Our robot cells load and unload round turned parts at lathes and grinders.
We need a three-jaw pneumatic gripper that centres them, held from outside or inside.

1. Volume: 300 a year.
2. Parts weigh up to 2.9 kg and are held by friction. At 6 bar the jaws together give 580 N closing and 640 N opening, measured 20 mm above the finger face.
3. Each jaw travels 6 mm, all three together, in 0.03 s. Parts return to centre within 0.05 mm.
4. Our fingers are up to 90 mm long and 0.35 kg each. Each has two M4 screws 13 mm apart, entering the jaw by 10 mm, in 6 H7 counterbores 2.5 mm deep. A jaw must stand 213 N at the finger's tip, along its travel, and a 1,100 N static pull along the gripper's axis.
5. With jaws open it fits in 100 mm diameter and 55 mm height, without fingers, sensors and air fittings.
6. Mass without these: 550 g at most.
7. Our adapter plates have three bolts on a 56 mm circle, either M6 from the plate or M5 from the finger side. Two 4 m6 dowels lie on the same circle, each 20° anticlockwise from a bolt, seen from the fingers.
8. Air is filtered, 2 to 8 bar, from a 5/2 valve, through M5 fittings or straight from the plate, which we drill to suit.
9. It takes our flush M8 inductive sensors (1.5 mm range), set with the fingers on, and our 4 mm C-slot magnetic switches.
10. Our ejector's pins go into three 7 mm holes on a 35 mm circle, in line with the bolts.
11. Duty is 20 grips a minute over two shifts, in some dust. Clean low-pressure air is available on an M5 thread.
12. The maker is a small machine shop without wire erosion. There will be no dies or moulds.

# The design

**What the fingers ask for**

I start with the grip. With a friction coefficient of 0.1 and a factor of two for the robot's motion, 580 N holds 580 × 0.1 / (2 × 9.81) = 2.96 kg, so the force and the payload agree. Each jaw closes with 193 N and opens with 213 N.

The hard case is the long finger. The guide's middle lies 8.3 mm under the finger face, so 213 N at 90 mm makes 213 × 98.3 = 20.9 N·m on one jaw. That moment settles the guides.

**One wedge for three jaws**

Three small radial cylinders would each need a bore of 20 mm before losses (193 N / 0.6 MPa = 322 mm²). They would still need a linkage to keep the part centred. One axial piston with three bell cranks does couple the jaws, but every crank adds a pivot and two sliding ends, each with its own play. I choose one piston and one wedge. Three T-shaped hooks, cut in one piece, run in slanted slots in the jaws, push them out as the piston rises and pull them in as it falls.

The slope decides force against height. I allow a friction coefficient of 0.1 on the ramps. At 45° to the axis, 833 N of piston force leaves 682 N at the jaws, too near 580 once guides and seals take their share. At 30° the piston needs 10.4 mm of stroke, and both cylinder and head grow by 2.4 mm. At 37° the stroke is 6 / tan 37° = 7.96 mm, to which I add 0.2 mm for the play on the ramps, and 833 / tan(37° + 5.7°) leaves about 900 N. Guides and seals may then take a third.

The 56 mm bolt circle limits the cylinder. A 48 mm bore would leave 0.8 mm to the bolts' clearance holes and cut into the sensor clamps' screw holes, which come within 23.1 mm of the axis. A 40 mm bore gives 674 N closing, and with the same share of losses only about 470 N at the jaws. I take 44 mm with a 13 mm stem: 1,520 mm² opening and 1,388 mm² closing, or 912 and 833 N at 6 bar.

At 8 bar each hook pulls 370 N along the axis, or 370 / sin 37° = 615 N square to its ramp. With the jaws closed 8.6 mm of hook is engaged, on two edges 1.05 mm wide: 34 MPa. With the jaws open, the lead-ins take some of that length and it is about 40 MPa. Wedge and jaws are 16MnCr5, case hardened. No grinding wheel reaches the jaw's T-slot, so it is broached soft and has 0.05 mm of play on each ramp face for the hardening.

If one jaw touches first, the wedge is pushed sideways. Its arms, 14.12 mm wide, therefore slide in the 14.2 mm jaw slots, which run on down to guide them. The piston's rim takes the tilting that is left. The stem stands clear in a 13.1 mm bore and only meets its seal.

**Where the finger's moment lands**

The jaw has about 23 mm of guide at both ends of its travel. The 20.9 N·m becomes about 1,370 N at each end, and on flanks 1.4 mm wide on each side the pressure peaks near 85 MPa. I could cut the guides in the aluminium body and hard anodise them, but I won't let a 30 µm coat slide at that pressure at 20 grips a minute. Six separate steel strips, case hardened and ground, carry the jaws instead. They sit in grooves in the body, each held by two M2.5 screws from the flanks. Their running flanks slope 15° and have 0.02 mm of play. The jaw clears the aluminium by 0.1 mm.

Two hardened 6 mm sleeves, standing 2 mm proud over M4 threads, locate each finger.

**Body, air and seals**

With 300 a year and no moulds, everything the shop makes is cut from bar or sheet. The body is 7075-T6, turned, milled and hard anodised. Its three M6 threads have cores that let an M5 pass from above. Scallops clear the M5 heads, and the dowels enter the body itself. Three 7 mm holes take the ejector's pins.

The base cover, also 7075, is turned with a spigot that centres it in the bore's mouth. A laser-cut NBR gasket 1 mm thick lies in a 0.75 mm groove, so the metal faces meet. Six M3 screws share about 1,430 N at 8 bar, 238 N each.

The piston is turned from 6061 and anodised. Its hub is the stop at both ends. One countersunk M5 screw ties it to the stem: 1,110 N on 14.2 mm² is 78 MPa. O-rings seal piston, stem and the way along that screw.

Two M5 ports share one flank. Their drillings go on through the base as direct ports, shut by M3 grub screws. A third M5 port leads clean air to the wedge, and it leaves along a channel under each jaw. A laser-cut stainless cover closes the middle of the head; the risen wedge stops 0.14 mm under it.

**Seeing the jaws**

An M8 sensor stands under each jaw in a slit acetal clamp and looks up at a steel cam. It stops on a shoulder 0.5 mm under the cam's lug. The spindle that moves the cam is 1.75 mm away, beyond the 1.5 mm range. The spindle turns from the jaw's outer end, so the fingers stay on. Magnets in the piston work a switch in a C-slot that opens through the base. There is no wiring inside; sensor leads leave through cut-outs beside the base.

Screws, O-rings, magnets, pins and the label are bought, and so are the check valve and the two hand vents that come in the box; the model doesn't show these three.

**Putting it together**

The stem seal goes in first, then the strips from the rim. Each jaw, with sleeves, cam and spindle fitted, slides onto its strips and waits 12 mm out. The wedge comes down between them, the jaws are pushed onto the hooks' tips, and pressing the wedge home draws them shut. Piston, screw, gasket and base cover follow from below, then the centre cover, plug and clamps. For service, the piston seal is reached through the base once the gripper is off its plate. The stem seal needs the wedge out as well.

**Against the list**

- Shop: met; no dies, moulds or wire erosion. Volume: not shown; the machine hours for 300 sets must be worked out.
- 580 and 640 N: to be tested. The margin over ramp friction is about a third at 20 mm. With 90 mm fingers guide friction rises and the grip falls; I need that curve before anyone hangs 2.9 kg on long fingers.
- Payload 2.9 kg: not shown, and to be tested with the force. At 20 mm it passes by 2% on an assumed friction. At 90 mm, guides with the same 0.1 leave about 900 / (1 + 0.2 × 98.3 / 15.3) = 394 N, or 2.0 kg: a miss. Longer guides can't mend it, as they would need about 50 mm and the head has no room for that. The buyer must be asked to keep parts on the longest fingers to 2.0 kg, unless the test shows less friction.
- Stroke: not shown; on paper it passes by 0.02 mm. The play on the ramps takes 0.1 / cos 37° = 0.13 mm when the motion reverses, so a piston stroke of 7.96 mm would leave only 5.87 mm. The bore's roof therefore stands 0.2 mm higher: 8.16 × tan 37° − 0.13 = 6.02 mm. The bore's depth, the piston's hub and the base cover's stop are toleranced only towards more stroke. The wedge stops only 0.14 mm under the centre cover, so the three lengths that set this gap, in body, piston and wedge, are held to ±0.03 mm each, which leaves at least 0.05 mm. Hardening can change the play, so the 0.02 mm to spare must be checked on finished jaws. Above 0.12 mm of play, the bore's roof must rise and the wedge's top come down.
- 0.03 s: to be tested. It needs 272 mm/s at the piston, and then about 84 m/s of air in the 2.5 mm drilling. There is no cushioning; three fingers and jaws at 200 mm/s carry about 0.023 J.
- Centring within 0.05 mm: to be tested. Before that, the play must be summed at the finger's tip; the wedge alone can float 0.025 mm either way.
- Finger interface: met, with sleeves 13 mm apart. The inner thread is 11.1 mm deep from the finger face, for a screw reaching 10.
- 213 N at 90 mm: to be tested. The weak spot is the 2.1 mm of steel between the jaw's guide grooves and the cam's slot, where I estimate 340 MPa. At 8 bar a jaw opens with up to 640 / 3 × 8 / 6 = 284 N, or about 450 MPa there. That steel must be thickened, or the buyer asked to hold the air to 6 bar for the longest fingers; this stays open.
- 1,100 N along the axis: to be tested, for the same 2.1 mm of steel. On average the guide flanks see 1,100 / (2 × 1.4 × 23) = 17 MPa, and the strips' seats in the aluminium 1,100 / (2 × 2.4 × 23) = 10 MPa; with the jaws open, the outer end sees about twice that.
- Size: met, 88 of 100 mm across the open jaws and 48.5 of 55 mm over the cover screws.
- Mass: met on paper. I expect 430 to 465 g of 550. To be weighed.
- Plate, ejector, air and sensor interfaces: met in size. The sensor's stop is 26.3 mm above the mounting face, so a longer M8 sensor needs a cut-out in the plate. The buyer must still give the sensors' length. Each direct port needs an O-ring seat there. Whether a lug only 2.6 mm wide and 3 mm long switches the sensor reliably is to be tested, as are tightness at 8 bar and free running at 2 bar. The gasket groove's outer wall is only 0.5 mm at the switch slot.
- Dust and duty: to be tested. The guides have no wipers and rely on grease and the clean air. At 19,200 grips a day, fatigue of the jaw's 2.1 mm section and the piston screw must be worked out before release.

One weakness the list doesn't ask about: a 37° ramp cannot lock itself and there is no spring, so the part drops if air is lost. The cell must hold the pressure. Each gripper therefore comes with a double piloted check valve, to be set in the two air lines close to the gripper, and the manual demands a 5/2 valve that keeps its position without current, which the buyer has yet to confirm. How long the seals then hold a part, and whether 0.03 s survives, is to be tested. Before service the trapped air must be let out: two hand vents come in the same box, one for each line between the check valve and the gripper, and the manual says so.

design.py (build123d, millimetres) builds the pieces and their assembly, and ends with product, the parts list, where each made piece names the folder of its shop programs. Its other words: bodies: what moves as one, the first standing still; joins: how the copies of a body hold; joints: a tree, each at 0 in the pose drawn; flexible: thin and springy; stops: copies that meet at the end of a range; loops: pins that close a linkage; order: each copy with the way it comes from, and how far; show: about six seconds of the product at work; stands: false if it is held, hung or bolted down; mounted: what a wall, door or bench holds; along: threaded on before the wire is fixed; part_of: the larger machine; yearly: how many are made in a year; spec: the ratings, loads, sizes and flows of such a product; aside: pushed off its place meanwhile; drives: what moves each axis; tools: tool points with their payload. Part 1 of 2:

FILE: design.py
"""Three-jaw centric pneumatic gripper, size 64: one piston, a three-hook wedge, jaws on hardened guide strips."""
import math

from build123d import *


# ---- Layout: Z is the cylinder's axis; a jaw's own X points outward. All is drawn with the jaws closed.
JAW_ANGLES = (60, 180, 300)
FLANK_ANGLES = (0, 120, 240)
FRONT, BACK = 240, 120  # the flank with switch slot and purge port; the flank with the air ports
JAW_STROKE = 6
RAMP = 37  # slope of the hooks to the axis
SLOPE = math.tan(math.radians(RAMP))
PLAY_STROKE = 0.2  # makes up for the hooks' play in the jaws, which takes 0.13 of the jaws' travel
PISTON_STROKE = JAW_STROKE / SLOPE + PLAY_STROKE

# ---- Body, outside
CYLINDER_D, HEAD_D = 64, 76
BASE_T, HEAD_Z, LEDGE_Z, TOP_Z = 4, 20.5, 28.5, 42.5
LOWER_FLAT, FLANK, LOBE_R = 32, 28, 4
EDGE = 0.3  # broken edges
BLEND_R = 0.5  # at the foot of flanks and scallops, and at the scallops' mouths
BOLT_R, BOLT_D, SCALLOP_D = 28, 6, 10  # M6 from below or M5 from above, on a 56 mm circle
BOLT_CLEAR_D, BOLT_THREAD_Z, BOLT_CORE_D = 6.4, 16.5, 5.1  # the thread's core lets an M5 through
DOWEL_R, DOWEL_D, DOWEL_DEPTH, DOWEL_ANGLES = 28, 4, 6, (20, 260)  # H7 for ISO 8734 4 m6 dowels
STAR_R, STAR_D = 17.5, 7  # holes for the pins of a pressure star
STAR_DEPTH = 15
STAR_LOCK_Z, STAR_LOCK_D = 32.2, 2.5
SWITCH_Y, SWITCH_W, SWITCH_FLOOR, SWITCH_Z = -11.2, 6, 25.8, 27.7  # slot for a magnetic switch, in the front flank
KEYHOLE_X, KEYHOLE_D, KEYHOLE_Z = 24.4, 4.2, 29.5  # 4 mm C-slot: a round switch slides in from the base, a 2.9 mm one drops in through the 3.1 mm mouth
KEYHOLE_WAY = 4.4  # carries the C-slot on through the base cover; it ends flush with the slot, outside the wall of the gasket's groove
PURGE_Y, PURGE_Z, PORT_D = 6.4, 24, 5
PURGE_DEPTH, PURGE_D, PURGE_END = 8, 3, 10

# ---- Cylinder
BORE_D, STEM_D = 44, 13
MOUTH_D, MOUTH_DEPTH, MOUTH_EDGE = 45, 1.3, 0.2  # wider than the piston's seal, which passes the air channel untouched; centres the base cover
BORE_LEAD = 1.5  # 18 degree cone from the mouth to the bore
STEM_BORE_D = 13.1  # clear of the stem: the wedge's arms and the piston's rim take its side load
HUB_Z, HUB_T, HUB_D = 3.5, 7.7, 20  # the piston's hub, which is its stop at both ends
ROOF_Z = HUB_Z + HUB_T + PISTON_STROKE
RIM_LIFT, RIM_T, PISTON_PLAY = 2.2, 5, 0.1
PISTON_RING = (40, 2)  # O-ring, bore x cord
PISTON_GROOVE_D, PISTON_GROOVE_W = 40.6, 2.5
STEM_RING = (13, 1.5)  # O-ring, bore x cord
STEM_GROOVE_D, STEM_GROOVE_W, STEM_GROOVE_Z = 15.4, 2, 21.5
STEM_PLAY, STEM_LEAD, PILOT_DEPTH = 0.05, 0.8, 2.8
PILOT_RING = (13, 1)  # O-ring that shuts the way along the piston screw, bore x cord
PILOT_GROOVE_D, PILOT_GROOVE_W, PILOT_GROOVE_DOWN = 14.55, 1.3, 1.35  # its middle lies this far under the hub's top
STEM_END_Z = HUB_Z + HUB_T - PILOT_DEPTH
STEM_THREAD_D, STEM_HOLE_DEPTH = 5, 11
PIN_D, PIN_L, PIN_R, PIN_IN, PIN_HOLE_D = 2, 6, 4.5, 1.8, 2.1  # clocks the piston's magnets to the switch slot
MAGNET_D, MAGNET_T, MAGNET_R, MAGNET_ANGLES = 4, 3, 17, (95, 215, 335)

# ---- Air ways
OPEN_PORT, CLOSE_PORT = BACK - 20, BACK + 20  # M5 ports
PORT_Z, PORT_FACE, PORT_FACE_D, PORT_DEPTH = 12.5, 31, 12, 7.3  # tapped 6 deep under a sealing face, for M5 push-in fittings
AIR_R, AIR_D = 25.8, 2.5  # upright drillings, which go on through the base as direct ports
CHANNEL_DEPTH = MOUTH_DEPTH  # from the opening drilling into the bore's mouth, under the piston
LINK_R, LINK_D, LINK_W = 20, 13, 1.5  # from the closing drilling to the top of the piston

# ---- Base cover and gasket
SPIGOT_H, SPIGOT_BORE, SPIGOT_PLAY, SPIGOT_GAP = 1.2, 40, 0.06, 3
GASKET_BORE, GASKET_W, GASKET_T, GASKET_EYE_D, GASKET_EYE_W = 45.5, 1.1, 1, 3, 1.5  # a narrow ring with an eye round each air drilling
GROOVE_D, GROOVE_EYE_D, GROOVE_DEPTH = 48.5, 7.2, 0.75  # backs the gasket all round, squeezes it by 25% and is filled to 82%; cover and body meet metal to metal
BASE_SCREW_R, BASE_SCREW_L, BASE_HOLE_DEPTH = 27, 10, 8.5
BASE_SCREW_ANGLES = [a + side * 20 for a in JAW_ANGLES for side in (-1, 1)]
SINK = 0.2  # countersunk heads lie this far under their face

# ---- Guides and jaws
JAW_W, JAW_TOP, JAW_END, JAW_CHAMFER = 14, 43.5, 37.3, 0.8
JAW_NOSE, JAW_STEP = 4.3, 13.5  # the low inner part runs under the centre cover
JAW_LEAD, ENTRY_X, ENTRY_Z = 0.5, 6.5, 40.5  # the nose's lead-in, and a step that lets the hook in from above
JAW_PLAY = 0.1  # to the aluminium all round; the strips alone guide the jaw
GUIDE_W, FLOOR_Z = JAW_W + 2 * JAW_PLAY, 27.2
JAW_BOTTOM, JAW_LOW_TOP = FLOOR_Z + JAW_PLAY, TOP_Z - 2 * JAW_PLAY
VENT_W, VENT_DEPTH = 3, 1  # channel in the guide's floor for the cam's lug and the purge air
STRIP_Z, STRIP_H, STRIP_BACK, STRIP_NOSE, STRIP_CHAMFER = 35.2, 6.6, 9.5, 4.9, 0.7
STRIP_START, STRIP_END_R = 12.5, 5  # the strip's round inner end stops in the round end of its groove
STRIP_LEAD, STRIP_LEAD_L = 0.6, 1.6
STRIP_FIT, FLANK_PLAY = 0.03, 0.02  # in the body's groove; on each running flank
TAPER, GROOVE_FLOOR, GROOVE_ROOT_R = 15, 4.7, 0.5
STRIP_SCREWS = ((21.5, 14.5, 8), (31.5, 10.5, 5))  # along the jaw, seat from the jaw's middle, length
STRIP_SCREW_D, STRIP_CLEAR_D, STRIP_HEAD_D = 2.5, 2.7, 5
SLEEVE_X = (17.5, 30.5)
SLEEVE_D, SLEEVE_BORE, SLEEVE_L, SLEEVE_PROUD = 6, 4.2, 5, 2
SLEEVE_PRESS, SLEEVE_SLIP = 0.02, 0.005  # tight in the jaw; h6 for the 6 H7 counterbore of a finger
FINGER_THREAD_D, FINGER_HOLE_DEPTH = 4, 11.1  # both take a screw that reaches 10 under the jaw's top

# ---- Wedge: each slanted plane is given by its radius at the wedge's top
WEDGE_TOP, WEDGE_H, WEDGE_D = 34.2, 9.8, 32
WEDGE_BOTTOM = WEDGE_TOP - WEDGE_H
ARM_PLAY, ARM_RELIEF_D = 0.08, 3  # the arms' ground sides slide in the jaw slots and guide the wedge; the slots' hard coat takes 0.03 of the play
ARM_W = GUIDE_W - ARM_PLAY
ARM_CORNER = ARM_W / 2 / math.sin(math.radians(60))  # where two arms meet
LIP_FACE, HOOK_UNDER, HOOK_BACK = 5, 8, 11.5
HOOK_W, WEB_W, HOOK_SIDE_PLAY, LIP_GAP = 6, 3, 0.15, 0.3
HOOK_T = (HOOK_BACK - HOOK_UNDER) * math.cos(math.radians(RAMP))
LIP_TIP_Z = WEDGE_TOP + (HOOK_UNDER - JAW_NOSE) / SLOPE
HOOK_LEAD, HOOK_LEAD_L = 0.5, 1.5
RAMP_PLAY, HOOK_SLOT_R = 0.05, 0.4  # the jaw's T-slot is broached soft, for want of wire erosion, and has play for the hardening
RELIEF_D, RELIEF_W, WEDGE_OVERCUT = 12.4, 1.1, 0.3  # grinding relief under the hooks
POCKET_Z, POCKET_END, POCKET_R = 24, 19, 6.5  # the jaw slots go on down as the wedge's guide
JAW_DRAWN = 12  # the jaws stand this far out while the wedge is put in

# ---- Centre cover
COVER_D, COVER_T, COVER_FLAT, COVER_CORNER, COVER_SCREW_R = 28, 3, 13, 5, 11
COVER_SCREW_L, COVER_HOLE_DEPTH = 10, 10.5
M3, M3_CLEAR = 3, 3.4

# ---- Position sensing
CAM_NECK_W, CAM_LIP, CAM_SLOT_W, CAM_SLOT_H = 6.8, 1.9, 9.4, 2  # T-slot under the jaw
CAM_MOUTH, CAM_MOUTH_R = 1, 0.8  # the slot has its full height at the mouth only
CAM_WING_H, CAM_RIDGE_W = 1.2, 5  # behind the mouth its wings are low, and leave 2.1 of steel under the guide grooves
CAM_SLOT_END, CAM_NECK_R, CAM_SLOT_R = 22, 1.6, 3.2
CAM_Z = JAW_BOTTOM + CAM_LIP
CAM_FRONT, CAM_PLAY = 34.6, 0.1
CAM_L, CAM_REAR_R, CAM_RIDGE = 3, 2.8, 4.2  # so short that it can be set to signal open, gripped or closed
LUG_W, LUG_Z = 2.6, 26.8  # stands under the jaw, nearer to the sensor than all other steel
SPINDLE_D, SPINDLE_Z, SPINDLE_END, SPINDLE_KEY = 2.5, 29.3, 36.8, 1.3  # M2.5, turned from the jaw's end with the fingers on
SPINDLE_TIP, SPINDLE_NECK_D, SPINDLE_SOCKET, SPINDLE_EDGE = 17.6, 1.6, 1.4, 0.25
SPINDLE_HOLE_D, SPINDLE_HOLE_END = 2.55, 17.4
KEEPER_D, KEEPER_L, KEEPER_WALL, KEEPER_SLOT = 1.5, 4, 0.3, 0.18  # ISO 8752 spring pin
KEEPER_X, KEEPER_Y, KEEPER_GROOVE_W = 19.2, 1.6, 1.6  # it stands in a groove of the spindle and holds it both ways
BRAKE_RING, BRAKE_X, BRAKE_GROOVE_W = (1.5, 0.6), 21, 0.8  # O-ring, squeezed 21%: its friction keeps the spindle as set
SENSOR_X, SENSOR_D, SENSOR_CLEAR_D, SENSOR_WAY_D = 32.3, 8, 8.2, 12  # for flush M8 inductive sensors that switch at 1.5 mm
SENSOR_STOP_Z, SENSOR_WINDOW_D = 26.3, 6.8  # the sensor stops on this shoulder, 0.5 under the lug; the window leaves out the jaw's lips
CLAMP_FLAT = 30
CLAMP_BACK, CLAMP_FACE, CLAMP_W, CLAMP_H, CLAMP_R = 27.5, 37.5, 20, 10, 2  # one under each jaw
CLAMP_Z, CLAMP_SCREW_Y, CLAMP_HEAD_D, CLAMP_SINK = 14.8, 6.5, 6, 1.4
CLAMP_SCREW_L, CLAMP_HOLE_DEPTH, CLAMP_SLIT = 12, 4.9, 0.8  # the slit is half shut when the sensor is gripped
SEAT_W, SEAT_Z, SEAT_R = 24, 9.8, 3  # the clamp's seat in the cylinder
LABEL_ANGLE, LABEL_Z, LABEL_W, LABEL_H, LABEL_T = 251.5, 12.3, 19.5, 8, 0.1

# ---- Standard parts: head diameter, head height, key
CAP_HEADS = {2.5: (4.5, 2.5, 2), 3: (5.5, 3, 2.5)}  # ISO 4762
SUNK_HEADS = {3: (6.72, 1.86, 2), 5: (11.2, 3.1, 3)}  # ISO 10642
GRUB_KEYS = {3: 1.5, 5: 2.5}  # ISO 4026

UP = (Align.CENTER, Align.CENTER, Align.MIN)
DOWN = (Align.CENTER, Align.CENTER, Align.MAX)
OUTWARD = (Align.MIN, Align.CENTER)
STANDING = (Align.CENTER, Align.MIN)


def polar(radius, angle):
    return radius * math.cos(math.radians(angle)), radius * math.sin(math.radians(angle))


def ring_of(radius, angles, z=0):
    return [(*polar(radius, a), z) for a in angles]


def turned(angles):
    return [Rot(0, 0, a) for a in angles]


def facing(angle, x, y=0, z=0):
    """A place whose Z points outward at that angle; its X runs round the axis, its Y up."""
    return Rot(0, 0, angle) * Plane.YZ.offset(x).location * Pos(y, z)


def beside(angle, side, x, y):
    """A place at the strips' height whose Z points away from the jaw, to its left (1) or right (-1)."""
    return Rot(0, 0, angle) * Pos(x, side * y, STRIP_Z) * Rot(-90 * side, 0, 0)


def ramp_x(plane, z):
    """The radius of a slanted plane at height z."""
    return plane + (WEDGE_TOP - z) * SLOPE


def ramp_band(inner, outer, low=WEDGE_BOTTOM - 2, high=JAW_TOP + 2):
    """The side view of what lies between two slanted planes."""
    return [(ramp_x(inner, low), low), (ramp_x(outer, low), low), (ramp_x(outer, high), high), (ramp_x(inner, high), high)]


def ramp_section(z):
    """A plane square to the ramp, through the hook's underside at height z. Its Y points to the hook's back, its Z up the ramp."""
    return Plane((ramp_x(HOOK_UNDER, z), 0, z), x_dir=(0, -1, 0), z_dir=(-SLOPE, 0, 1))


def ramp_face(z):
    """The plane of the hook's underside, from height z. Its Y runs down the ramp, its Z points to the hook's back."""
    section = ramp_section(z)
    return Plane(section.origin, x_dir=section.x_dir, z_dir=section.y_dir)


def hook_slot():
    """The head of the jaw's T-slot, as it lies in a ramp section."""
    with BuildSketch() as slot:
        with Locations((0, -RAMP_PLAY)):
            RectangleRounded(HOOK_W + 2 * HOOK_SIDE_PLAY, HOOK_T + 2 * RAMP_PLAY, HOOK_SLOT_R, align=STANDING)
    return slot.sketch


def strip_half(y):
    """Half the strip's height at y from the jaw's middle, on its tapered nose."""
    return (STRIP_H - STRIP_FIT) / 2 - (GUIDE_W / 2 - y) * math.tan(math.radians(TAPER))


def groove_half(y):
    return strip_half(y) + FLANK_PLAY / math.cos(math.radians(TAPER))


def drill_tool(d, depth, core=None):
    """A blind hole from z = 0 down, ending in the 118 degree point of its drill."""
    core = core or d
    with BuildPart() as tool:
        with BuildSketch(Plane.XZ):
            foot = [(core / 2, -depth)] if core < d else []
            Polygon((0, 0), (0, -depth - 0.3 * core), *foot, (d / 2, -depth), (d / 2, 0), align=None)
        revolve(axis=Axis.Z)
    return tool.part


def base_notches():
    """Flats and cable ways under the sensor clamps, shared by body and base cover."""
    with BuildSketch() as notches:
        with Locations(*turned(JAW_ANGLES)):
            with Locations((CLAMP_FLAT, 0)):
                Rectangle(10, 30, align=OUTWARD)
            with Locations((SENSOR_X, 0)):
                Circle(SENSOR_WAY_D / 2)
    return notches.sketch


def gasket_groove():
    """The outer wall of the gasket's groove in the base cover."""
    with BuildSketch() as groove:
        Circle(GROOVE_D / 2)
        with Locations(*ring_of(AIR_R, (OPEN_PORT, CLOSE_PORT))):
            Circle(GROOVE_EYE_D / 2)
    return groove.sketch


def make_body():
    notches = base_notches()
    star_hole, keyhole = drill_tool(STAR_D, STAR_DEPTH), drill_tool(KEYHOLE_D, KEYHOLE_Z - BASE_T)
    cover_hole, base_hole = drill_tool(M3, COVER_HOLE_DEPTH, 2.5), drill_tool(M3, BASE_HOLE_DEPTH, 2.5)
    dowel_hole, bolt_clear = drill_tool(DOWEL_D, DOWEL_DEPTH + 0.5, 3.8), drill_tool(BOLT_CLEAR_D, BOLT_THREAD_Z - BASE_T)
    purge_thread, purge_way = drill_tool(PORT_D, PURGE_DEPTH, 4.2), drill_tool(PURGE_D, LOWER_FLAT - PURGE_END)
    open_way, close_way = drill_tool(AIR_D, PORT_Z - BASE_T), drill_tool(AIR_D, ROOF_Z - BASE_T)
    from_below = Rot(180, 0, 0)
    with BuildPart() as body:
        # the head's flange, and the three lobes with a scallop for each bolt, blended into it
        with BuildSketch(Plane.XY.offset(HEAD_Z)):
            Circle(HEAD_D / 2 + 2 * BLEND_R)
        extrude(amount=LEDGE_Z - HEAD_Z)
        with BuildSketch(Plane.XY.offset(LEDGE_Z)) as lobes:
            Circle(HEAD_D / 2)
            RegularPolygon(FLANK, 3, major_radius=False, rotation=60, mode=Mode.INTERSECT)
            fillet([v for v in lobes.vertices() if abs(v.Y) > 1], LOBE_R)
            with Locations(*ring_of(BOLT_R, FLANK_ANGLES)):
                Circle(SCALLOP_D / 2, mode=Mode.SUBTRACT)
            fillet([v for v in lobes.vertices() if math.isclose(math.hypot(v.X, v.Y), math.hypot(FLANK, SCALLOP_D / 2))], BLEND_R)
        extrude(amount=TOP_Z - LEDGE_Z)
        fillet(body.faces().filter_by(Plane.XY).sort_by(Axis.Z)[1].inner_wires()[0].edges(), BLEND_R)
        with BuildSketch(Plane.XY.offset(HEAD_Z)) as flange:
            Circle(HEAD_D / 2)
            RegularPolygon(LOWER_FLAT, 3, major_radius=False, rotation=60, mode=Mode.INTERSECT)
            fillet([v for v in flange.vertices() if abs(v.Y) > 1], LOBE_R)
        extrude(amount=TOP_Z, mode=Mode.INTERSECT)
        with BuildSketch(*[Plane(place * Plane.XZ.location) for place in turned(FLANK_ANGLES)]):
            with Locations((LOWER_FLAT, LEDGE_Z)):
                RegularPolygon(EDGE, 4)
        extrude(amount=HEAD_D / 2, both=True, mode=Mode.SUBTRACT)

        # cylinder; bore with its mouth and lead-in, stem bore and seal groove
        with BuildSketch(Plane.XY.offset(BASE_T)):
            Circle(CYLINDER_D / 2)
        extrude(amount=HEAD_Z - BASE_T)
        groove, mouth, stem = (STEM_GROOVE_Z - STEM_GROOVE_W / 2, STEM_GROOVE_Z + STEM_GROOVE_W / 2), MOUTH_D / 2, STEM_BORE_D / 2
        with BuildSketch(Plane.XZ):
            Polygon((0, BASE_T), (mouth + MOUTH_EDGE, BASE_T), (mouth, BASE_T + MOUTH_EDGE), (mouth, BASE_T + MOUTH_DEPTH), (BORE_D / 2, BASE_T + MOUTH_DEPTH + BORE_LEAD),
                    (BORE_D / 2, ROOF_Z), (stem, ROOF_Z), (stem, groove[0]), (STEM_GROOVE_D / 2, groove[0]), (STEM_GROOVE_D / 2, groove[1]),
                    (stem, groove[1]), (stem, POCKET_Z - EDGE), (stem + EDGE, POCKET_Z), (0, POCKET_Z), align=None)
        revolve(axis=Axis.Z, mode=Mode.SUBTRACT)

        # jaw slots, the wedge's guide, strip grooves and channels
        with BuildSketch(Plane.XY.offset(FLOOR_Z)):
            with Locations(*turned(JAW_ANGLES)):
                Rectangle(HEAD_D, GUIDE_W, align=OUTWARD)
        extrude(amount=TOP_Z, mode=Mode.SUBTRACT)
        chamfer(body.edges().group_by(Axis.Z)[-1], EDGE)
        with BuildSketch(Plane.XY.offset(POCKET_Z)) as pocket:
            with Locations(*turned(JAW_ANGLES)):
                Rectangle(POCKET_END, GUIDE_W, align=OUTWARD)
            fillet([v for v in pocket.vertices() if math.hypot(v.X, v.Y) > POCKET_END], POCKET_R)
        extrude(amount=FLOOR_Z - POCKET_Z, mode=Mode.SUBTRACT)
        with BuildSketch(Plane.XY.offset(STRIP_Z)):
            with Locations(*turned(JAW_ANGLES)), Locations((STRIP_START, 0)):
                RectangleRounded(HEAD_D, 2 * STRIP_BACK, STRIP_END_R, align=OUTWARD)
        extrude(amount=STRIP_H / 2, both=True, mode=Mode.SUBTRACT)
        with BuildSketch(Plane.XY.offset(FLOOR_Z)):
            with Locations(*turned(JAW_ANGLES)):
                Rectangle(HEAD_D, VENT_W, align=OUTWARD)
        extrude(amount=-VENT_DEPTH, mode=Mode.SUBTRACT)

        # strip screws, square to each jaw
        for x, seat, _ in STRIP_SCREWS:
            with Locations(*[beside(a, side, x, seat) for a in JAW_ANGLES for side in (-1, 1)]):
                Cylinder(STRIP_HEAD_D / 2, 12, align=UP, mode=Mode.SUBTRACT)
                Cylinder(STRIP_CLEAR_D / 2, seat - GUIDE_W / 2, align=DOWN, mode=Mode.SUBTRACT)

        # holes from the top: cover screws, pressure star, mounting bolts
        with Locations(*ring_of(COVER_SCREW_R, FLANK_ANGLES, TOP_Z)):
            add(cover_hole, mode=Mode.SUBTRACT)
        with Locations(*ring_of(STAR_R, FLANK_ANGLES, TOP_Z)):
            add(star_hole, mode=Mode.SUBTRACT)
            Cone(STAR_D / 2, STAR_D / 2 + EDGE, EDGE, align=DOWN, mode=Mode.SUBTRACT)
        with Locations(*[facing(a, STAR_R, 0, STAR_LOCK_Z) for a in FLANK_ANGLES]):
            Cylinder(STAR_LOCK_D / 2, BOLT_R - STAR_R, align=UP, mode=Mode.SUBTRACT)
        with Locations(*ring_of(BOLT_R, FLANK_ANGLES, LEDGE_Z)):
            Cylinder(BOLT_D / 2, LEDGE_Z, align=DOWN, mode=Mode.SUBTRACT)
            Cone(BOLT_D / 2, BOLT_D / 2 + EDGE, EDGE, align=DOWN, mode=Mode.SUBTRACT)

        # holes from below: mounting bolts, base screws, dowels
        for tool, radius, angles in ((bolt_clear, BOLT_R, FLANK_ANGLES), (base_hole, BASE_SCREW_R, BASE_SCREW_ANGLES), (dowel_hole, DOWEL_R, DOWEL_ANGLES),
                                     (open_way, AIR_R, [OPEN_PORT]), (close_way, AIR_R, [CLOSE_PORT])):
            with Locations(*[Pos(at) * from_below for at in ring_of(radius, angles, BASE_T)]):
                add(tool, mode=Mode.SUBTRACT)

        # air: side ports, the ways into both chambers, purge port
        with Locations(*[facing(a, PORT_FACE, 0, PORT_Z) for a in (OPEN_PORT, CLOSE_PORT)]):
            Cylinder(PORT_FACE_D / 2, 3, align=UP, mode=Mode.SUBTRACT)
            Cylinder(PORT_D / 2, PORT_DEPTH, align=DOWN, mode=Mode.SUBTRACT)
        with Locations(Rot(0, 0, OPEN_PORT) * Pos(0, 0, BASE_T)):
            Box(AIR_R, AIR_D, CHANNEL_DEPTH, align=(Align.MIN, Align.CENTER, Align.MIN), mode=Mode.SUBTRACT)
        with Locations(*ring_of(LINK_R, [CLOSE_PORT], ROOF_Z)):
            Cylinder(LINK_D / 2, LINK_W, align=DOWN, mode=Mode.SUBTRACT)
        with Locations(facing(FRONT, LOWER_FLAT, PURGE_Y, PURGE_Z)):
            add(purge_thread, mode=Mode.SUBTRACT)
            add(purge_way, mode=Mode.SUBTRACT)

        # seats for the sensor clamps, and the sensors' way up to their stop and window
        extrude(notches.moved(Pos(0, 0, BASE_T)), amount=SEAT_Z + SEAT_R - BASE_T, mode=Mode.SUBTRACT)
        with BuildSketch(*[Plane(facing(a, CLAMP_BACK, 0, (SEAT_Z + HEAD_Z) / 2)) for a in JAW_ANGLES]):
            RectangleRounded(SEAT_W, HEAD_Z - SEAT_Z, SEAT_R)
        extrude(amount=6, mode=Mode.SUBTRACT)
        with Locations(*[facing(a, CLAMP_BACK, side * CLAMP_SCREW_Y, CLAMP_Z) for a in JAW_ANGLES for side in (-1, 1)]):
            Cylinder(M3 / 2, CLAMP_HOLE_DEPTH, align=DOWN, mode=Mode.SUBTRACT)
        with Locations(*ring_of(SENSOR_X, JAW_ANGLES, HEAD_Z)):
            Cylinder(SENSOR_CLEAR_D / 2, SENSOR_STOP_Z - HEAD_Z, align=UP, mode=Mode.SUBTRACT)
            Cylinder(SENSOR_WINDOW_D / 2, FLOOR_Z - HEAD_Z, align=UP, mode=Mode.SUBTRACT)

        # slot for the magnetic switch
        with BuildSketch(Plane(facing(FRONT, SWITCH_FLOOR, SWITCH_Y))):
            SlotCenterToCenter(2 * SWITCH_Z, SWITCH_W, rotation=90)
        extrude(amount=10, mode=Mode.SUBTRACT)
        with Locations(Rot(0, 0, FRONT) * Pos(KEYHOLE_X, SWITCH_Y, BASE_T) * from_below):
            add(keyhole, mode=Mode.SUBTRACT)
    return body.part


def make_base_cover():
    notches, groove = base_notches(), gasket_groove()
    seat, top, spigot = BASE_T - GROOVE_DEPTH, BASE_T + SPIGOT_H, (MOUTH_D - SPIGOT_PLAY) / 2
    with BuildPart() as cover:
        with BuildSketch(Plane.XZ):
            Polygon((0, 0), (CYLINDER_D / 2 - EDGE, 0), (CYLINDER_D / 2, EDGE), (CYLINDER_D / 2, BASE_T), (spigot, BASE_T),
                    (spigot, top - EDGE), (spigot - EDGE, top), (SPIGOT_BORE / 2, top), (SPIGOT_BORE / 2, HUB_Z), (0, HUB_Z), align=None)
        revolve(axis=Axis.Z)
        with BuildSketch(Plane.XY.offset(seat)):
            add(groove)
            Circle(spigot, mode=Mode.SUBTRACT)
        extrude(amount=GROOVE_DEPTH, mode=Mode.SUBTRACT)
        extrude(notches, amount=top, mode=Mode.SUBTRACT)
        with BuildSketch():  # the way for the magnetic switch and its lead
            for start, width in ((SWITCH_FLOOR, SWITCH_W), (KEYHOLE_X - KEYHOLE_D / 2, KEYHOLE_WAY)):
                with Locations(Rot(0, 0, FRONT) * Pos(start, SWITCH_Y)):
                    SlotOverall(20, width, align=OUTWARD)
        extrude(amount=top, mode=Mode.SUBTRACT)
        with BuildSketch(Plane.XY.offset(seat)):  # lets the air through the spigot
            with Locations(Rot(0, 0, OPEN_PORT) * Pos((AIR_R + SPIGOT_BORE / 2) / 2, 0)):
                SlotCenterToCenter(AIR_R - SPIGOT_BORE / 2, SPIGOT_GAP)
        extrude(amount=top, mode=Mode.SUBTRACT)
        for d, radius, angles in ((BOLT_CLEAR_D, BOLT_R, FLANK_ANGLES), (DOWEL_D + 0.2, DOWEL_R, DOWEL_ANGLES), (M3, AIR_R, (OPEN_PORT, CLOSE_PORT))):
            with Locations(*ring_of(radius, angles)):
                Cylinder(d / 2, top, align=UP, mode=Mode.SUBTRACT)
        with Locations(*[Pos(at) * Rot(180, 0, 0) for at in ring_of(BASE_SCREW_R, BASE_SCREW_ANGLES)]):
            CounterSinkHole(M3_CLEAR / 2, SUNK_HEADS[M3][0] / 2 + SINK, top, 90)
    return cover.part


def make_base_gasket():
    eyes = ring_of(AIR_R, (OPEN_PORT, CLOSE_PORT))
    with BuildPart() as gasket:
        with BuildSketch() as outline:
            Circle(GASKET_BORE / 2 + GASKET_W)
            with Locations(*eyes):
                Circle(GASKET_EYE_D / 2 + GASKET_EYE_W)
            fillet([v for v in outline.vertices() if abs(v.Y) > 1 and math.hypot(v.X, v.Y) < AIR_R], BLEND_R)
            Circle(GASKET_BORE / 2, mode=Mode.SUBTRACT)
            with Locations(*eyes):
                Circle(GASKET_EYE_D / 2, mode=Mode.SUBTRACT)
            with Locations(Rot(0, 0, OPEN_PORT)):  # this eye is open to the cylinder
                Rectangle(AIR_R, GASKET_EYE_D, align=OUTWARD, mode=Mode.SUBTRACT)
        extrude(amount=GASKET_T)
    return gasket.part


def make_piston():
    rim, top, middle = (BORE_D - PISTON_PLAY) / 2, RIM_LIFT + RIM_T, RIM_LIFT + RIM_T / 2
    low, high = middle - PISTON_GROOVE_W / 2, middle + PISTON_GROOVE_W / 2
    with BuildPart() as piston:
        with BuildSketch(Plane.XZ):
            Polygon((0, 0), (HUB_D / 2, 0), (HUB_D / 2, RIM_LIFT), (rim - EDGE, RIM_LIFT), (rim, RIM_LIFT + EDGE), (rim, low), (PISTON_GROOVE_D / 2, low),
                    (PISTON_GROOVE_D / 2, high), (rim, high), (rim, top - EDGE), (rim - EDGE, top), (HUB_D / 2, top), (HUB_D / 2, HUB_T),
                    (STEM_D / 2 + EDGE, HUB_T), (STEM_D / 2, HUB_T - EDGE), (STEM_D / 2, HUB_T - PILOT_DEPTH), (0, HUB_T - PILOT_DEPTH), align=None)
        revolve(axis=Axis.Z)
        with Locations(Rot(180, 0, 0)):
            CounterSinkHole((STEM_THREAD_D + 0.3) / 2, SUNK_HEADS[STEM_THREAD_D][0] / 2 + SINK, HUB_T, 90)
        with Locations((0, 0, HUB_T - PILOT_GROOVE_DOWN)):
            Cylinder(PILOT_GROOVE_D / 2, PILOT_GROOVE_W, mode=Mode.SUBTRACT)
        with Locations((PIN_R, 0, HUB_T - PILOT_DEPTH)):
            Cylinder(PIN_HOLE_D / 2, PIN_IN, align=DOWN, mode=Mode.SUBTRACT)
        with Locations(*ring_of(MAGNET_R, MAGNET_ANGLES, top)):
            Cylinder(MAGNET_D / 2 + 0.05, MAGNET_T + 0.1, align=DOWN, mode=Mode.SUBTRACT)
    return piston.part


def make_wedge_hook():
    stem = (STEM_D - STEM_PLAY) / 2
    thread, pin_hole = drill_tool(STEM_THREAD_D, STEM_HOLE_DEPTH, 4.2), drill_tool(PIN_HOLE_D, PIN_L - PIN_IN + 0.5)
    with BuildSketch() as section:
        Rectangle(HOOK_W, HOOK_T)
        chamfer(section.vertices(), EDGE)
    hook = section.sketch
    with BuildPart() as wedge:
        with BuildSketch(Plane.XZ):
            Polygon((0, STEM_END_Z), (stem - EDGE, STEM_END_Z), (stem, STEM_END_Z + STEM_LEAD), (stem, WEDGE_BOTTOM - RELIEF_W), (RELIEF_D / 2, WEDGE_BOTTOM - RELIEF_W),
                    (RELIEF_D / 2, WEDGE_BOTTOM), (WEDGE_D / 2, WEDGE_BOTTOM), (WEDGE_D / 2, WEDGE_TOP), (0, WEDGE_TOP), align=None)
        revolve(axis=Axis.Z)

        # three arms are left of the head, with a grinding relief where they meet
        with BuildSketch(Plane.XY.offset(WEDGE_BOTTOM - WEDGE_OVERCUT)):
            Circle(WEDGE_D / 2 + 3)
            with Locations(*turned(JAW_ANGLES)):
                Rectangle(WEDGE_D, ARM_W, align=OUTWARD, mode=Mode.SUBTRACT)
            with Locations(*ring_of(ARM_CORNER, FLANK_ANGLES)):
                Circle(ARM_RELIEF_D / 2)
        extrude(amount=WEDGE_H + 1, mode=Mode.SUBTRACT)

        # each arm is sloped to a shoulder, on which a T-shaped hook stands; the hook's lower tip is tapered
        shoulder = (LIP_FACE - LIP_GAP - HOOK_UNDER) * math.cos(math.radians(RAMP))
        for place in turned(JAW_ANGLES):
            with BuildSketch(Plane(place * ramp_section(WEDGE_BOTTOM).location)):
                with Locations((0, shoulder)):
                    Rectangle(2 * ARM_W, WEDGE_D, align=STANDING)
                    Rectangle(WEB_W, -shoulder, align=STANDING, mode=Mode.SUBTRACT)
                with Locations((0, HOOK_T / 2)):
                    add(hook, mode=Mode.SUBTRACT)
            extrude(amount=2 * WEDGE_H, both=True, mode=Mode.SUBTRACT)
            with BuildSketch(Plane(place * ramp_face(WEDGE_BOTTOM).location)):
                for side in (1, -1):
                    Polygon((side * HOOK_W / 2, -HOOK_LEAD_L), (side * (HOOK_W / 2 - 2 * HOOK_LEAD), HOOK_LEAD_L), (side * HOOK_W, HOOK_LEAD_L), align=None)
            extrude(amount=HOOK_T, mode=Mode.SUBTRACT)

        with Locations(Pos(0, 0, STEM_END_Z) * Rot(180, 0, 0)):
            add(thread, mode=Mode.SUBTRACT)
            with Locations((PIN_R, 0)):
                add(pin_hole, mode=Mode.SUBTRACT)
    return wedge.part


def make_base_jaw():
    half, slot = JAW_W / 2, hook_slot()
    finger_hole, spindle_hole = drill_tool(FINGER_THREAD_D, FINGER_HOLE_DEPTH, 3.3), drill_tool(SPINDLE_HOLE_D, CAM_SLOT_END - SPINDLE_HOLE_END)
    with BuildPart() as jaw:
        with BuildSketch(Plane.YZ.offset(JAW_NOSE)) as section:
            Polygon((-half, JAW_BOTTOM), (half, JAW_BOTTOM), (half, JAW_TOP - JAW_CHAMFER), (half - JAW_CHAMFER, JAW_TOP),
                    (JAW_CHAMFER - half, JAW_TOP), (-half, JAW_TOP - JAW_CHAMFER), align=None)
            with Locations((0, STRIP_Z)):  # a groove on each side leaves two ribs
                for turn in (0, 180):
                    Polygon((GROOVE_FLOOR, -groove_half(GROOVE_FLOOR)), (half, -groove_half(half)), (half, groove_half(half)), (GROOVE_FLOOR, groove_half(GROOVE_FLOOR)),
                            rotation=turn, align=None, mode=Mode.SUBTRACT)
            fillet([v for v in section.vertices() if math.isclose(abs(v.X), GROOVE_FLOOR)], GROOVE_ROOT_R)
        extrude(amount=JAW_END - JAW_NOSE)
        for step, z in ((JAW_STEP, JAW_LOW_TOP), (ENTRY_X, ENTRY_Z)):
            with Locations((0, 0, z)):
                Box(2 * step, JAW_W, JAW_TOP - z, align=UP, mode=Mode.SUBTRACT)
        with BuildSketch(Plane.XY.offset(JAW_BOTTOM)):
            with Locations((JAW_NOSE, half), (JAW_NOSE, -half)):
                RegularPolygon(JAW_LEAD, 4)
        extrude(amount=JAW_TOP - JAW_BOTTOM, mode=Mode.SUBTRACT)

        # slanted face and T-slot for the hook
        for inner, outer, width in ((LIP_FACE - 10, LIP_FACE, JAW_W), (LIP_FACE - 1, HOOK_UNDER, WEB_W + 2 * HOOK_SIDE_PLAY)):
            with BuildSketch(Plane.XZ):
                Polygon(*ramp_band(inner, outer), align=None)
            extrude(amount=width / 2, both=True, mode=Mode.SUBTRACT)
        with BuildSketch(ramp_section(WEDGE_BOTTOM)):
            add(slot)
        extrude(amount=JAW_TOP, mode=Mode.SUBTRACT)
        with BuildSketch(ramp_face(LIP_TIP_Z)):  # the lips' tips are cut back to a funnel
            neck, wide = WEB_W / 2 + HOOK_SIDE_PLAY, HOOK_W / 2 + HOOK_SIDE_PLAY - HOOK_SLOT_R
            Polygon((neck, HOOK_LEAD_L), (-neck, HOOK_LEAD_L), (-wide, 0), (wide, 0), align=None)
        extrude(amount=-HOOK_T, mode=Mode.SUBTRACT)

        # T-slot for the switching cam: neck, wings, the way for the cam's ridge, and the mouth
        for z, high, width, corner in ((JAW_BOTTOM, CAM_LIP + CAM_WING_H, CAM_NECK_W, CAM_NECK_R), (CAM_Z, CAM_WING_H, CAM_SLOT_W, CAM_SLOT_R),
                                       (CAM_Z, CAM_SLOT_H, CAM_RIDGE_W, CAM_NECK_R)):
            with BuildSketch(Plane.XY.offset(z)):
                with Locations((CAM_SLOT_END, 0)):
                    RectangleRounded(JAW_END, width, corner, align=OUTWARD)
            extrude(amount=high, mode=Mode.SUBTRACT)
        with BuildSketch(Plane(facing(0, JAW_END, 0, CAM_Z))) as mouth:
            Rectangle(CAM_SLOT_W, CAM_SLOT_H, align=STANDING)
            fillet(mouth.vertices().group_by(Axis.Y)[-1], CAM_MOUTH_R)
        extrude(amount=-CAM_MOUTH, mode=Mode.SUBTRACT)

        # the spindle's bearing with a lead-in for its ring, and the hole for the pin that keeps it
        with Locations(facing(0, CAM_SLOT_END, 0, SPINDLE_Z)):
            add(spindle_hole, mode=Mode.SUBTRACT)
            Cone(SPINDLE_HOLE_D / 2, SPINDLE_HOLE_D / 2 + EDGE, 0.6 * EDGE, align=DOWN, mode=Mode.SUBTRACT)
        with Locations((KEEPER_X, KEEPER_Y, JAW_BOTTOM)):
            Cylinder(KEEPER_D / 2, KEEPER_L + SINK, align=UP, mode=Mode.SUBTRACT)

        # finger face: sleeve seats over M4 threads; the outer thread runs out into the cam's slot
        with Locations(*[(x, 0, JAW_TOP) for x in SLEEVE_X]):
            Cylinder(SLEEVE_D / 2, SLEEVE_L - SLEEVE_PROUD, align=DOWN, mode=Mode.SUBTRACT)
        with Locations((SLEEVE_X[0], 0, JAW_TOP)):
            add(finger_hole, mode=Mode.SUBTRACT)
        with Locations((SLEEVE_X[1], 0, JAW_TOP)):
            Cylinder(FINGER_THREAD_D / 2, JAW_TOP - JAW_BOTTOM, align=DOWN, mode=Mode.SUBTRACT)
    return jaw.part


def make_guide_strip():
    """Symmetric about z = 0, so that it serves on either side of a jaw."""
    half, corner = (STRIP_H - STRIP_FIT) / 2, STRIP_NOSE + STRIP_CHAMFER
    upper = [(STRIP_BACK, half), (GUIDE_W / 2, half), (corner, strip_half(corner)), (STRIP_NOSE, strip_half(corner) - STRIP_CHAMFER)]
    with BuildPart() as strip:
        with BuildSketch(Plane.YZ.offset(STRIP_START)):
            Polygon(*upper, *[(y, -z) for y, z in reversed(upper)], align=None)
        extrude(amount=HEAD_D / 2)
        Cylinder(HEAD_D / 2, STRIP_H, mode=Mode.INTERSECT)  # the outer end is flush with the head; its chamfer leads the jaw on
        chamfer(strip.faces().filter_by(GeomType.CYLINDER).edges(), EDGE)
        with BuildSketch(Plane.XY):  # the inner end is the stop
            with Locations((STRIP_START, 0)):
                RectangleRounded(HEAD_D, 2 * STRIP_BACK, STRIP_END_R, align=OUTWARD)
        extrude(amount=STRIP_H, both=True, mode=Mode.INTERSECT)
        with BuildSketch(Plane.XZ):  # its taper leads it into the groove
            for side in (1, -1):
                Polygon((STRIP_START, side * (half - STRIP_LEAD)), (STRIP_START + STRIP_LEAD_L, side * half), (STRIP_START, side * half), align=None)
        extrude(amount=STRIP_BACK, both=True, mode=Mode.SUBTRACT)
        with Locations(*[Pos(x, STRIP_BACK, 0) * Rot(-90, 0, 0) for x, _, _ in STRIP_SCREWS]):
            Hole(STRIP_SCREW_D / 2, STRIP_BACK)
    return strip.part


def make_centring_sleeve():
    with BuildPart() as sleeve:
        Cylinder((SLEEVE_D + SLEEVE_PRESS) / 2, SLEEVE_L - SLEEVE_PROUD, align=UP)
        Cylinder((SLEEVE_D - SLEEVE_SLIP) / 2, SLEEVE_L, align=UP)
        rims = sleeve.edges().filter_by(GeomType.CIRCLE).sort_by(Axis.Z)
        chamfer([rims[0], rims[-1]], EDGE)
        Hole(SLEEVE_BORE / 2)
    return sleeve.part


def make_centre_cover():
    with BuildPart() as cover:
        with BuildSketch() as outline:
            Circle(COVER_D / 2)
            RegularPolygon(COVER_FLAT, 3, major_radius=False, mode=Mode.INTERSECT)
            fillet([v for v in outline.vertices() if abs(v.Y) > 1], COVER_CORNER)
            with Locations(*ring_of(COVER_SCREW_R, FLANK_ANGLES)):
                Circle(M3_CLEAR / 2, mode=Mode.SUBTRACT)
        extrude(amount=COVER_T)
        fillet(cover.faces().sort_by(Axis.Z)[-1].outer_wire().edges(), EDGE)
    return cover.part


def make_switching_cam():
    """Its z = 0 lies on the lips of the jaw's T-slot, its x = 0 is its front."""
    with BuildPart() as cam:
        with BuildSketch(Plane.YZ):
            for width, high in ((CAM_SLOT_W - 2 * CAM_PLAY, CAM_WING_H - CAM_PLAY), (CAM_RIDGE, CAM_SLOT_H - CAM_PLAY)):
                Rectangle(width, high, align=STANDING)
            for width, low in ((CAM_NECK_W - 2 * CAM_PLAY, CAM_LIP - JAW_PLAY), (LUG_W, CAM_Z - LUG_Z)):
                Rectangle(width, low, align=(Align.CENTER, Align.MAX))
            with Locations((0, SPINDLE_Z - CAM_Z)):
                Circle(SPINDLE_D / 2, mode=Mode.SUBTRACT)
        extrude(amount=-CAM_L)
        with BuildSketch() as plan:  # the round rear leads it in, and fits the slot's end
            Rectangle(CAM_L, CAM_SLOT_W - 2 * CAM_PLAY, align=(Align.MAX, Align.CENTER))
            fillet(plan.vertices().group_by(Axis.X)[0], CAM_REAR_R)
        extrude(amount=CAM_SLOT_W, both=True, mode=Mode.INTERSECT)
    return cam.part


def make_cam_spindle():
    """Its z = 0 is its inner tip. The thread runs from the socket's end into the brake ring's groove."""
    length = SPINDLE_END - SPINDLE_TIP
    socket = drill_tool(SPINDLE_KEY, SPINDLE_SOCKET + EDGE)
    with BuildPart() as spindle:
        Cylinder(SPINDLE_D / 2, length, align=UP)
        chamfer(spindle.edges().filter_by(GeomType.CIRCLE), SPINDLE_EDGE)
        with BuildSketch(Plane.XZ):
            for x, width in ((KEEPER_X, KEEPER_GROOVE_W), (BRAKE_X, BRAKE_GROOVE_W)):
                with Locations((SPINDLE_NECK_D / 2, x - SPINDLE_TIP)):
                    Rectangle(SPINDLE_D, width, align=OUTWARD)
        revolve(axis=Axis.Z, mode=Mode.SUBTRACT)
        with Locations((0, 0, length)):
            add(socket, mode=Mode.SUBTRACT)
        with BuildSketch(Plane.XY.offset(length)):
            RegularPolygon(SPINDLE_KEY / 2, 6, major_radius=False)
        extrude(amount=-SPINDLE_SOCKET, mode=Mode.SUBTRACT)
    return spindle.part


def make_sensor_clamp():
    """Its z = 0 bears on the body, its Y is upright. One screw holds it; the other closes the slit, and comes tight only on a sensor."""
    depth, bore = CLAMP_FACE - CLAMP_BACK, SENSOR_X - CLAMP_BACK
    with BuildPart() as clamp:
        with BuildSketch():
            RectangleRounded(CLAMP_W, CLAMP_H, CLAMP_R)
        extrude(amount=depth)
        chamfer(clamp.edges().group_by(Axis.Z)[-1], EDGE)
        with Locations((0, 0, depth)), GridLocations(2 * CLAMP_SCREW_Y, 0, 2, 1):
            CounterBoreHole(M3_CLEAR / 2, CLAMP_HEAD_D / 2, CLAMP_SINK, depth)
        with BuildSketch(Plane.XZ):
            with Locations((0, bore)):
                Circle(SENSOR_D / 2)
                Rectangle(CLAMP_W, CLAMP_SLIT, align=(Align.MAX, Align.CENTER))
        extrude(amount=CLAMP_H, both=True, mode=Mode.SUBTRACT)
    return clamp.part


def make_label():
    with BuildPart() as label:
        with BuildSketch(Plane.YZ):
            RectangleRounded(LABEL_W, LABEL_H, 1.5)
        extrude(amount=CYLINDER_D)
        Cylinder(CYLINDER_D / 2 + LABEL_T, 2 * LABEL_H, rotation=(0, 0, 180), mode=Mode.INTERSECT)
        Cylinder(CYLINDER_D / 2, 2 * LABEL_H, rotation=(0, 0, 180), mode=Mode.SUBTRACT)
    return label.part


# ---- Standard parts
def make_screw(outline, key, socket):
    """A screw from its half outline, with a hexagon socket in its top."""
    with BuildPart() as screw:
        with BuildSketch(Plane.XZ):
            Polygon(*outline, align=None)
        revolve(axis=Axis.Z)
        with BuildSketch(Plane.XY.offset(outline[-1][1])):
            RegularPolygon(key / 2, 6, major_radius=False)
        extrude(amount=-socket, mode=Mode.SUBTRACT)
    return screw.part


def screw_tip(d, length):
    return [(0, -length), (0.38 * d, -length), (d / 2, 0.12 * d - length)]


def make_cap_screw(d, length):
    head, high, key = CAP_HEADS[d]
    return make_screw([*screw_tip(d, length), (d / 2, 0), (head / 2, 0), (head / 2, 0.9 * high), (head / 2 - 0.1 * high, high), (0, high)], key, 0.55 * high)


def make_sunk_screw(d, length):
    head, high, key = SUNK_HEADS[d]
    return make_screw([*screw_tip(d, length), (d / 2, -high), (head / 2, 0), (0, 0)], key, 0.7 * high)


def make_grub_screw(d, length):
    return make_screw([*screw_tip(d, length), (d / 2, 0), (0, 0)], GRUB_KEYS[d], 0.39 * d)


def make_pin(d, length):
    with BuildPart() as pin:
        Cylinder(d / 2, length, align=UP)
        chamfer(pin.edges().filter_by(GeomType.CIRCLE), 0.2)
    return pin.part


def make_spring_pin():
    with BuildPart() as pin:
        Cylinder(KEEPER_D / 2, KEEPER_L, align=UP)
        chamfer(pin.edges().filter_by(GeomType.CIRCLE), KEEPER_WALL / 2)
        Hole(KEEPER_D / 2 - KEEPER_WALL)
        Box(KEEPER_SLOT, KEEPER_D, KEEPER_L, align=(Align.CENTER, Align.MIN, Align.MIN), mode=Mode.SUBTRACT)
    return pin.part


def make_o_ring(bore, cord):
    with BuildPart() as ring:
        Torus((bore + cord) / 2, cord / 2)
    return ring.part

if __name__ == "__main__":
    jaw, strip, sleeve, cam, clamp = make_base_jaw(), make_guide_strip(), make_centring_sleeve(), make_switching_cam(), make_sensor_clamp()
    inner_screw, outer_screw = (make_cap_screw(STRIP_SCREW_D, length) for _, _, length in STRIP_SCREWS)
    cover_screw, base_screw, clamp_screw = make_cap_screw(M3, COVER_SCREW_L), make_sunk_screw(M3, BASE_SCREW_L), make_cap_screw(M3, CLAMP_SCREW_L)
    spindle, keeper, brake, port_screw = make_cam_spindle(), make_spring_pin(), make_o_ring(*BRAKE_RING), make_grub_screw(M3, 3)
    magnet, jaws, ports, flipped = make_pin(MAGNET_D, MAGNET_T), turned(JAW_ANGLES), (OPEN_PORT, CLOSE_PORT), Rot(180, 0, 0)
    sides = [(a, side) for a in JAW_ANGLES for side in (1, -1)]
    assembly = Compound(children=[
        Location() * make_body(),  # Body-1
        Location() * make_base_cover(),  # Base cover-1
        Pos(0, 0, BASE_T - (GROOVE_DEPTH + GASKET_T) / 2) * make_base_gasket(),  # Base gasket-1
        *[Pos(at) * flipped * base_screw for at in ring_of(BASE_SCREW_R, BASE_SCREW_ANGLES, SINK)],  # Base screw
        *[Pos(at) * flipped * port_screw for at in ring_of(AIR_R, ports, SINK)],  # Direct port screw
        Pos(0, 0, STEM_GROOVE_Z) * make_o_ring(*STEM_RING),  # Stem seal-1
        Pos(0, 0, HUB_Z) * make_piston(),  # Piston-1
        Pos(0, 0, HUB_Z + RIM_LIFT + RIM_T / 2) * make_o_ring(*PISTON_RING),  # Piston seal-1
        Pos(0, 0, HUB_Z + HUB_T - PILOT_GROOVE_DOWN) * make_o_ring(*PILOT_RING),  # Pilot seal-1
        *[Pos(at) * magnet for at in ring_of(MAGNET_R, MAGNET_ANGLES, HUB_Z + RIM_LIFT + RIM_T - MAGNET_T - 0.1)],  # Magnet
        Pos(PIN_R, 0, STEM_END_Z - PIN_IN) * make_pin(PIN_D, PIN_L),  # Piston pin-1
        Pos(0, 0, HUB_Z + SINK) * flipped * make_sunk_screw(STEM_THREAD_D, 12),  # Piston screw-1
        Location() * make_wedge_hook(),  # Wedge hook-1
        *[place * jaw for place in jaws],  # Base jaw
        *[place * Pos(x, 0, JAW_TOP + SLEEVE_PROUD - SLEEVE_L) * sleeve for place in jaws for x in SLEEVE_X],  # Centring sleeve
        *[place * Pos(CAM_FRONT, 0, CAM_Z) * cam for place in jaws],  # Switching cam
        *[facing(a, SPINDLE_TIP, 0, SPINDLE_Z) * spindle for a in JAW_ANGLES],  # Cam spindle
        *[facing(a, BRAKE_X, 0, SPINDLE_Z) * brake for a in JAW_ANGLES],  # Spindle brake ring
        *[place * Pos(KEEPER_X, KEEPER_Y, JAW_BOTTOM + SINK) * keeper for place in jaws],  # Spindle pin
        *[Rot(0, 0, a) * Pos(0, 0, STRIP_Z) * Rot(90 - 90 * side, 0, 0) * strip for a, side in sides],  # Guide strip
        *[beside(a, side, *STRIP_SCREWS[0][:2]) * inner_screw for a, side in sides],  # Inner strip screw
        *[beside(a, side, *STRIP_SCREWS[1][:2]) * outer_screw for a, side in sides],  # Outer strip screw
        Pos(0, 0, TOP_Z) * make_centre_cover(),  # Centre cover-1
        *[Pos(at) * cover_screw for at in ring_of(COVER_SCREW_R, FLANK_ANGLES, TOP_Z + COVER_T)],  # Cover screw
        *[facing(a, CLAMP_BACK, 0, CLAMP_Z) * clamp for a in JAW_ANGLES],  # Sensor clamp
        *[facing(a, CLAMP_FACE - CLAMP_SINK, side * CLAMP_SCREW_Y, CLAMP_Z) * clamp_screw for a, side in sides],  # Clamp screw
        facing(FRONT, LOWER_FLAT, PURGE_Y, PURGE_Z) * make_grub_screw(PORT_D, 5),  # Purge plug-1
        Rot(0, 0, LABEL_ANGLE) * Pos(0, 0, LABEL_Z) * make_label(),  # Label-1
    ])


def copies(name, *numbers):
    return [f"{name}-{n}" for n in numbers]


def way(angle, z=0):
    return [*polar(1, angle), z]


def put(names, direction=None, travel=20):
    return {"put": names, "from": direction, "travel": travel} if direction else {"put": names}


def jaw_parts(n):
    return [f"{name}-{n}" for name in ("Base jaw", "Switching cam", "Cam spindle", "Spindle brake ring", "Spindle pin")] + copies("Centring sleeve", 2 * n - 1, 2 * n)


def jaw_steps(n, angle):
    """Builds jaw n with its cam and sleeves."""
    return {"group": f"jaw {n}", "steps": [
        put(copies("Base jaw", n)),
        put(copies("Centring sleeve", 2 * n - 1, 2 * n), FROM_ABOVE, 10),
        {"group": f"adjuster {n}", "steps": [put(copies("Switching cam", n)), put(copies("Cam spindle", n), way(angle + 180), 10),
                                             put(copies("Spindle brake ring", n), way(angle + 180), 6)]},
        put([f"@adjuster {n}"], way(angle), 22),
        put(copies("Spindle pin", n), FROM_BELOW, 6)]}


FROM_ABOVE, FROM_BELOW = [0, 0, 1], [0, 0, -1]
JAWS = list(enumerate(JAW_ANGLES, 1))
ANODISED = "#45403a anodised aluminium"
CLOSING_AREA = math.pi / 4 * (BORE_D ** 2 - STEM_D ** 2)  # mm2; at 6 bar 833 N, and 912 N opening

# Supply: filtered air, 2 to 8 bar, from the cell's 5/2 valve; 24 cm3 are swept in a double stroke. OPEN_PORT feeds the underside of the piston,
# CLOSE_PORT its top. Fittings, tubes, fingers, M8 inductive sensors, the 4 mm magnetic switch and the stop circuit are the user's;
# a double piloted check valve and two hand vents for the air lines come in the box; the gripper has no electric part. The shipping caps in the two ports are left off
# Piston and strip screws are set in medium threadlocker, the other screws in a weak one, the direct port screws and the purge plug in
# thread sealant; the joins don't list these
product = {
    "name": "Three-jaw centric pneumatic gripper, size 64",
    "yearly": 300,
    "part_of": "robot arm",
    "stands": False,
    "mounted": ["Body-1"],  # three bolts hold it on the arm's adapter plate
    "pieces": {
        "Body": {"folder": "body", "material": "aluminium 7075-T6", "finish": ANODISED},
        "Base cover": {"folder": "base_cover", "material": "aluminium 7075-T6", "finish": ANODISED},
        "Base gasket": {"folder": "base_gasket", "material": "rubber NBR", "finish": "black rubber"},
        "Piston": {"folder": "piston", "material": "aluminium 6061-T6", "finish": "anodised aluminium"},
        "Wedge hook": {"folder": "wedge_hook", "material": "case-hardening steel 16MnCr5", "finish": "steel"},
        "Base jaw": {"folder": "base_jaw", "material": "case-hardening steel 16MnCr5", "finish": "blackened steel"},
        "Guide strip": {"folder": "guide_strip", "material": "case-hardening steel 16MnCr5", "finish": "blackened steel"},
        "Centring sleeve": {"folder": "centring_sleeve", "material": "steel C45", "finish": "blackened steel"},
        "Centre cover": {"folder": "centre_cover", "material": "stainless steel 304", "finish": "stainless steel"},
        "Switching cam": {"folder": "switching_cam", "material": "free-cutting steel 11SMnPb30", "finish": "zinc steel",
                          "threads": [{"male": False, "d": SPINDLE_D, "pitch": 0.45, "from": [0, 0, SPINDLE_Z - CAM_Z], "to": [-CAM_L, 0, SPINDLE_Z - CAM_Z]}]},
        "Cam spindle": {"folder": "cam_spindle", "material": "free-cutting steel 11SMnPb30", "finish": "blackened steel",
                        "threads": [{"male": True, "d": SPINDLE_D, "pitch": 0.45, "from": [0, 0, SPINDLE_END - SPINDLE_TIP], "to": [0, 0, CAM_SLOT_END - SPINDLE_TIP]}]},
        "Sensor clamp": {"folder": "sensor_clamp", "material": "acetal (POM)", "finish": "#353331 plastic"},
        "Base screw": {"bought": f"ISO10642 M3x{BASE_SCREW_L}", "finish": "zinc steel"},
        "Direct port screw": {"bought": "ISO4026 M3x3", "finish": "zinc steel"},
        "Stem seal": {"bought": "ORING {}x{}".format(*STEM_RING), "material": "rubber NBR"},
        "Piston seal": {"bought": "ORING {}x{}".format(*PISTON_RING), "material": "rubber NBR"},
        "Pilot seal": {"bought": "ORING {}x{}".format(*PILOT_RING), "material": "rubber NBR"},
        "Magnet": {"bought": f"MAGNET {MAGNET_D}x{MAGNET_T}"},
        "Piston pin": {"bought": f"ISO2338 {PIN_D}x{PIN_L}"},
        "Piston screw": {"bought": "ISO10642 M5x12", "finish": "blackened steel"},
        "Spindle brake ring": {"bought": "ORING {}x{}".format(*BRAKE_RING), "material": "rubber NBR"},
        "Spindle pin": {"bought": f"slotted spring pin ISO 8752 {KEEPER_D} x {KEEPER_L}, heavy duty", "material": "spring steel", "finish": "oiled spring steel",
                        "grams": 0.03, "flexible": True},
        "Inner strip screw": {"bought": f"ISO4762 M2.5x{STRIP_SCREWS[0][2]}", "finish": "zinc steel"},
        "Outer strip screw": {"bought": f"ISO4762 M2.5x{STRIP_SCREWS[1][2]}", "finish": "zinc steel"},
        "Cover screw": {"bought": f"ISO4762 M3x{COVER_SCREW_L}", "finish": "zinc steel"},
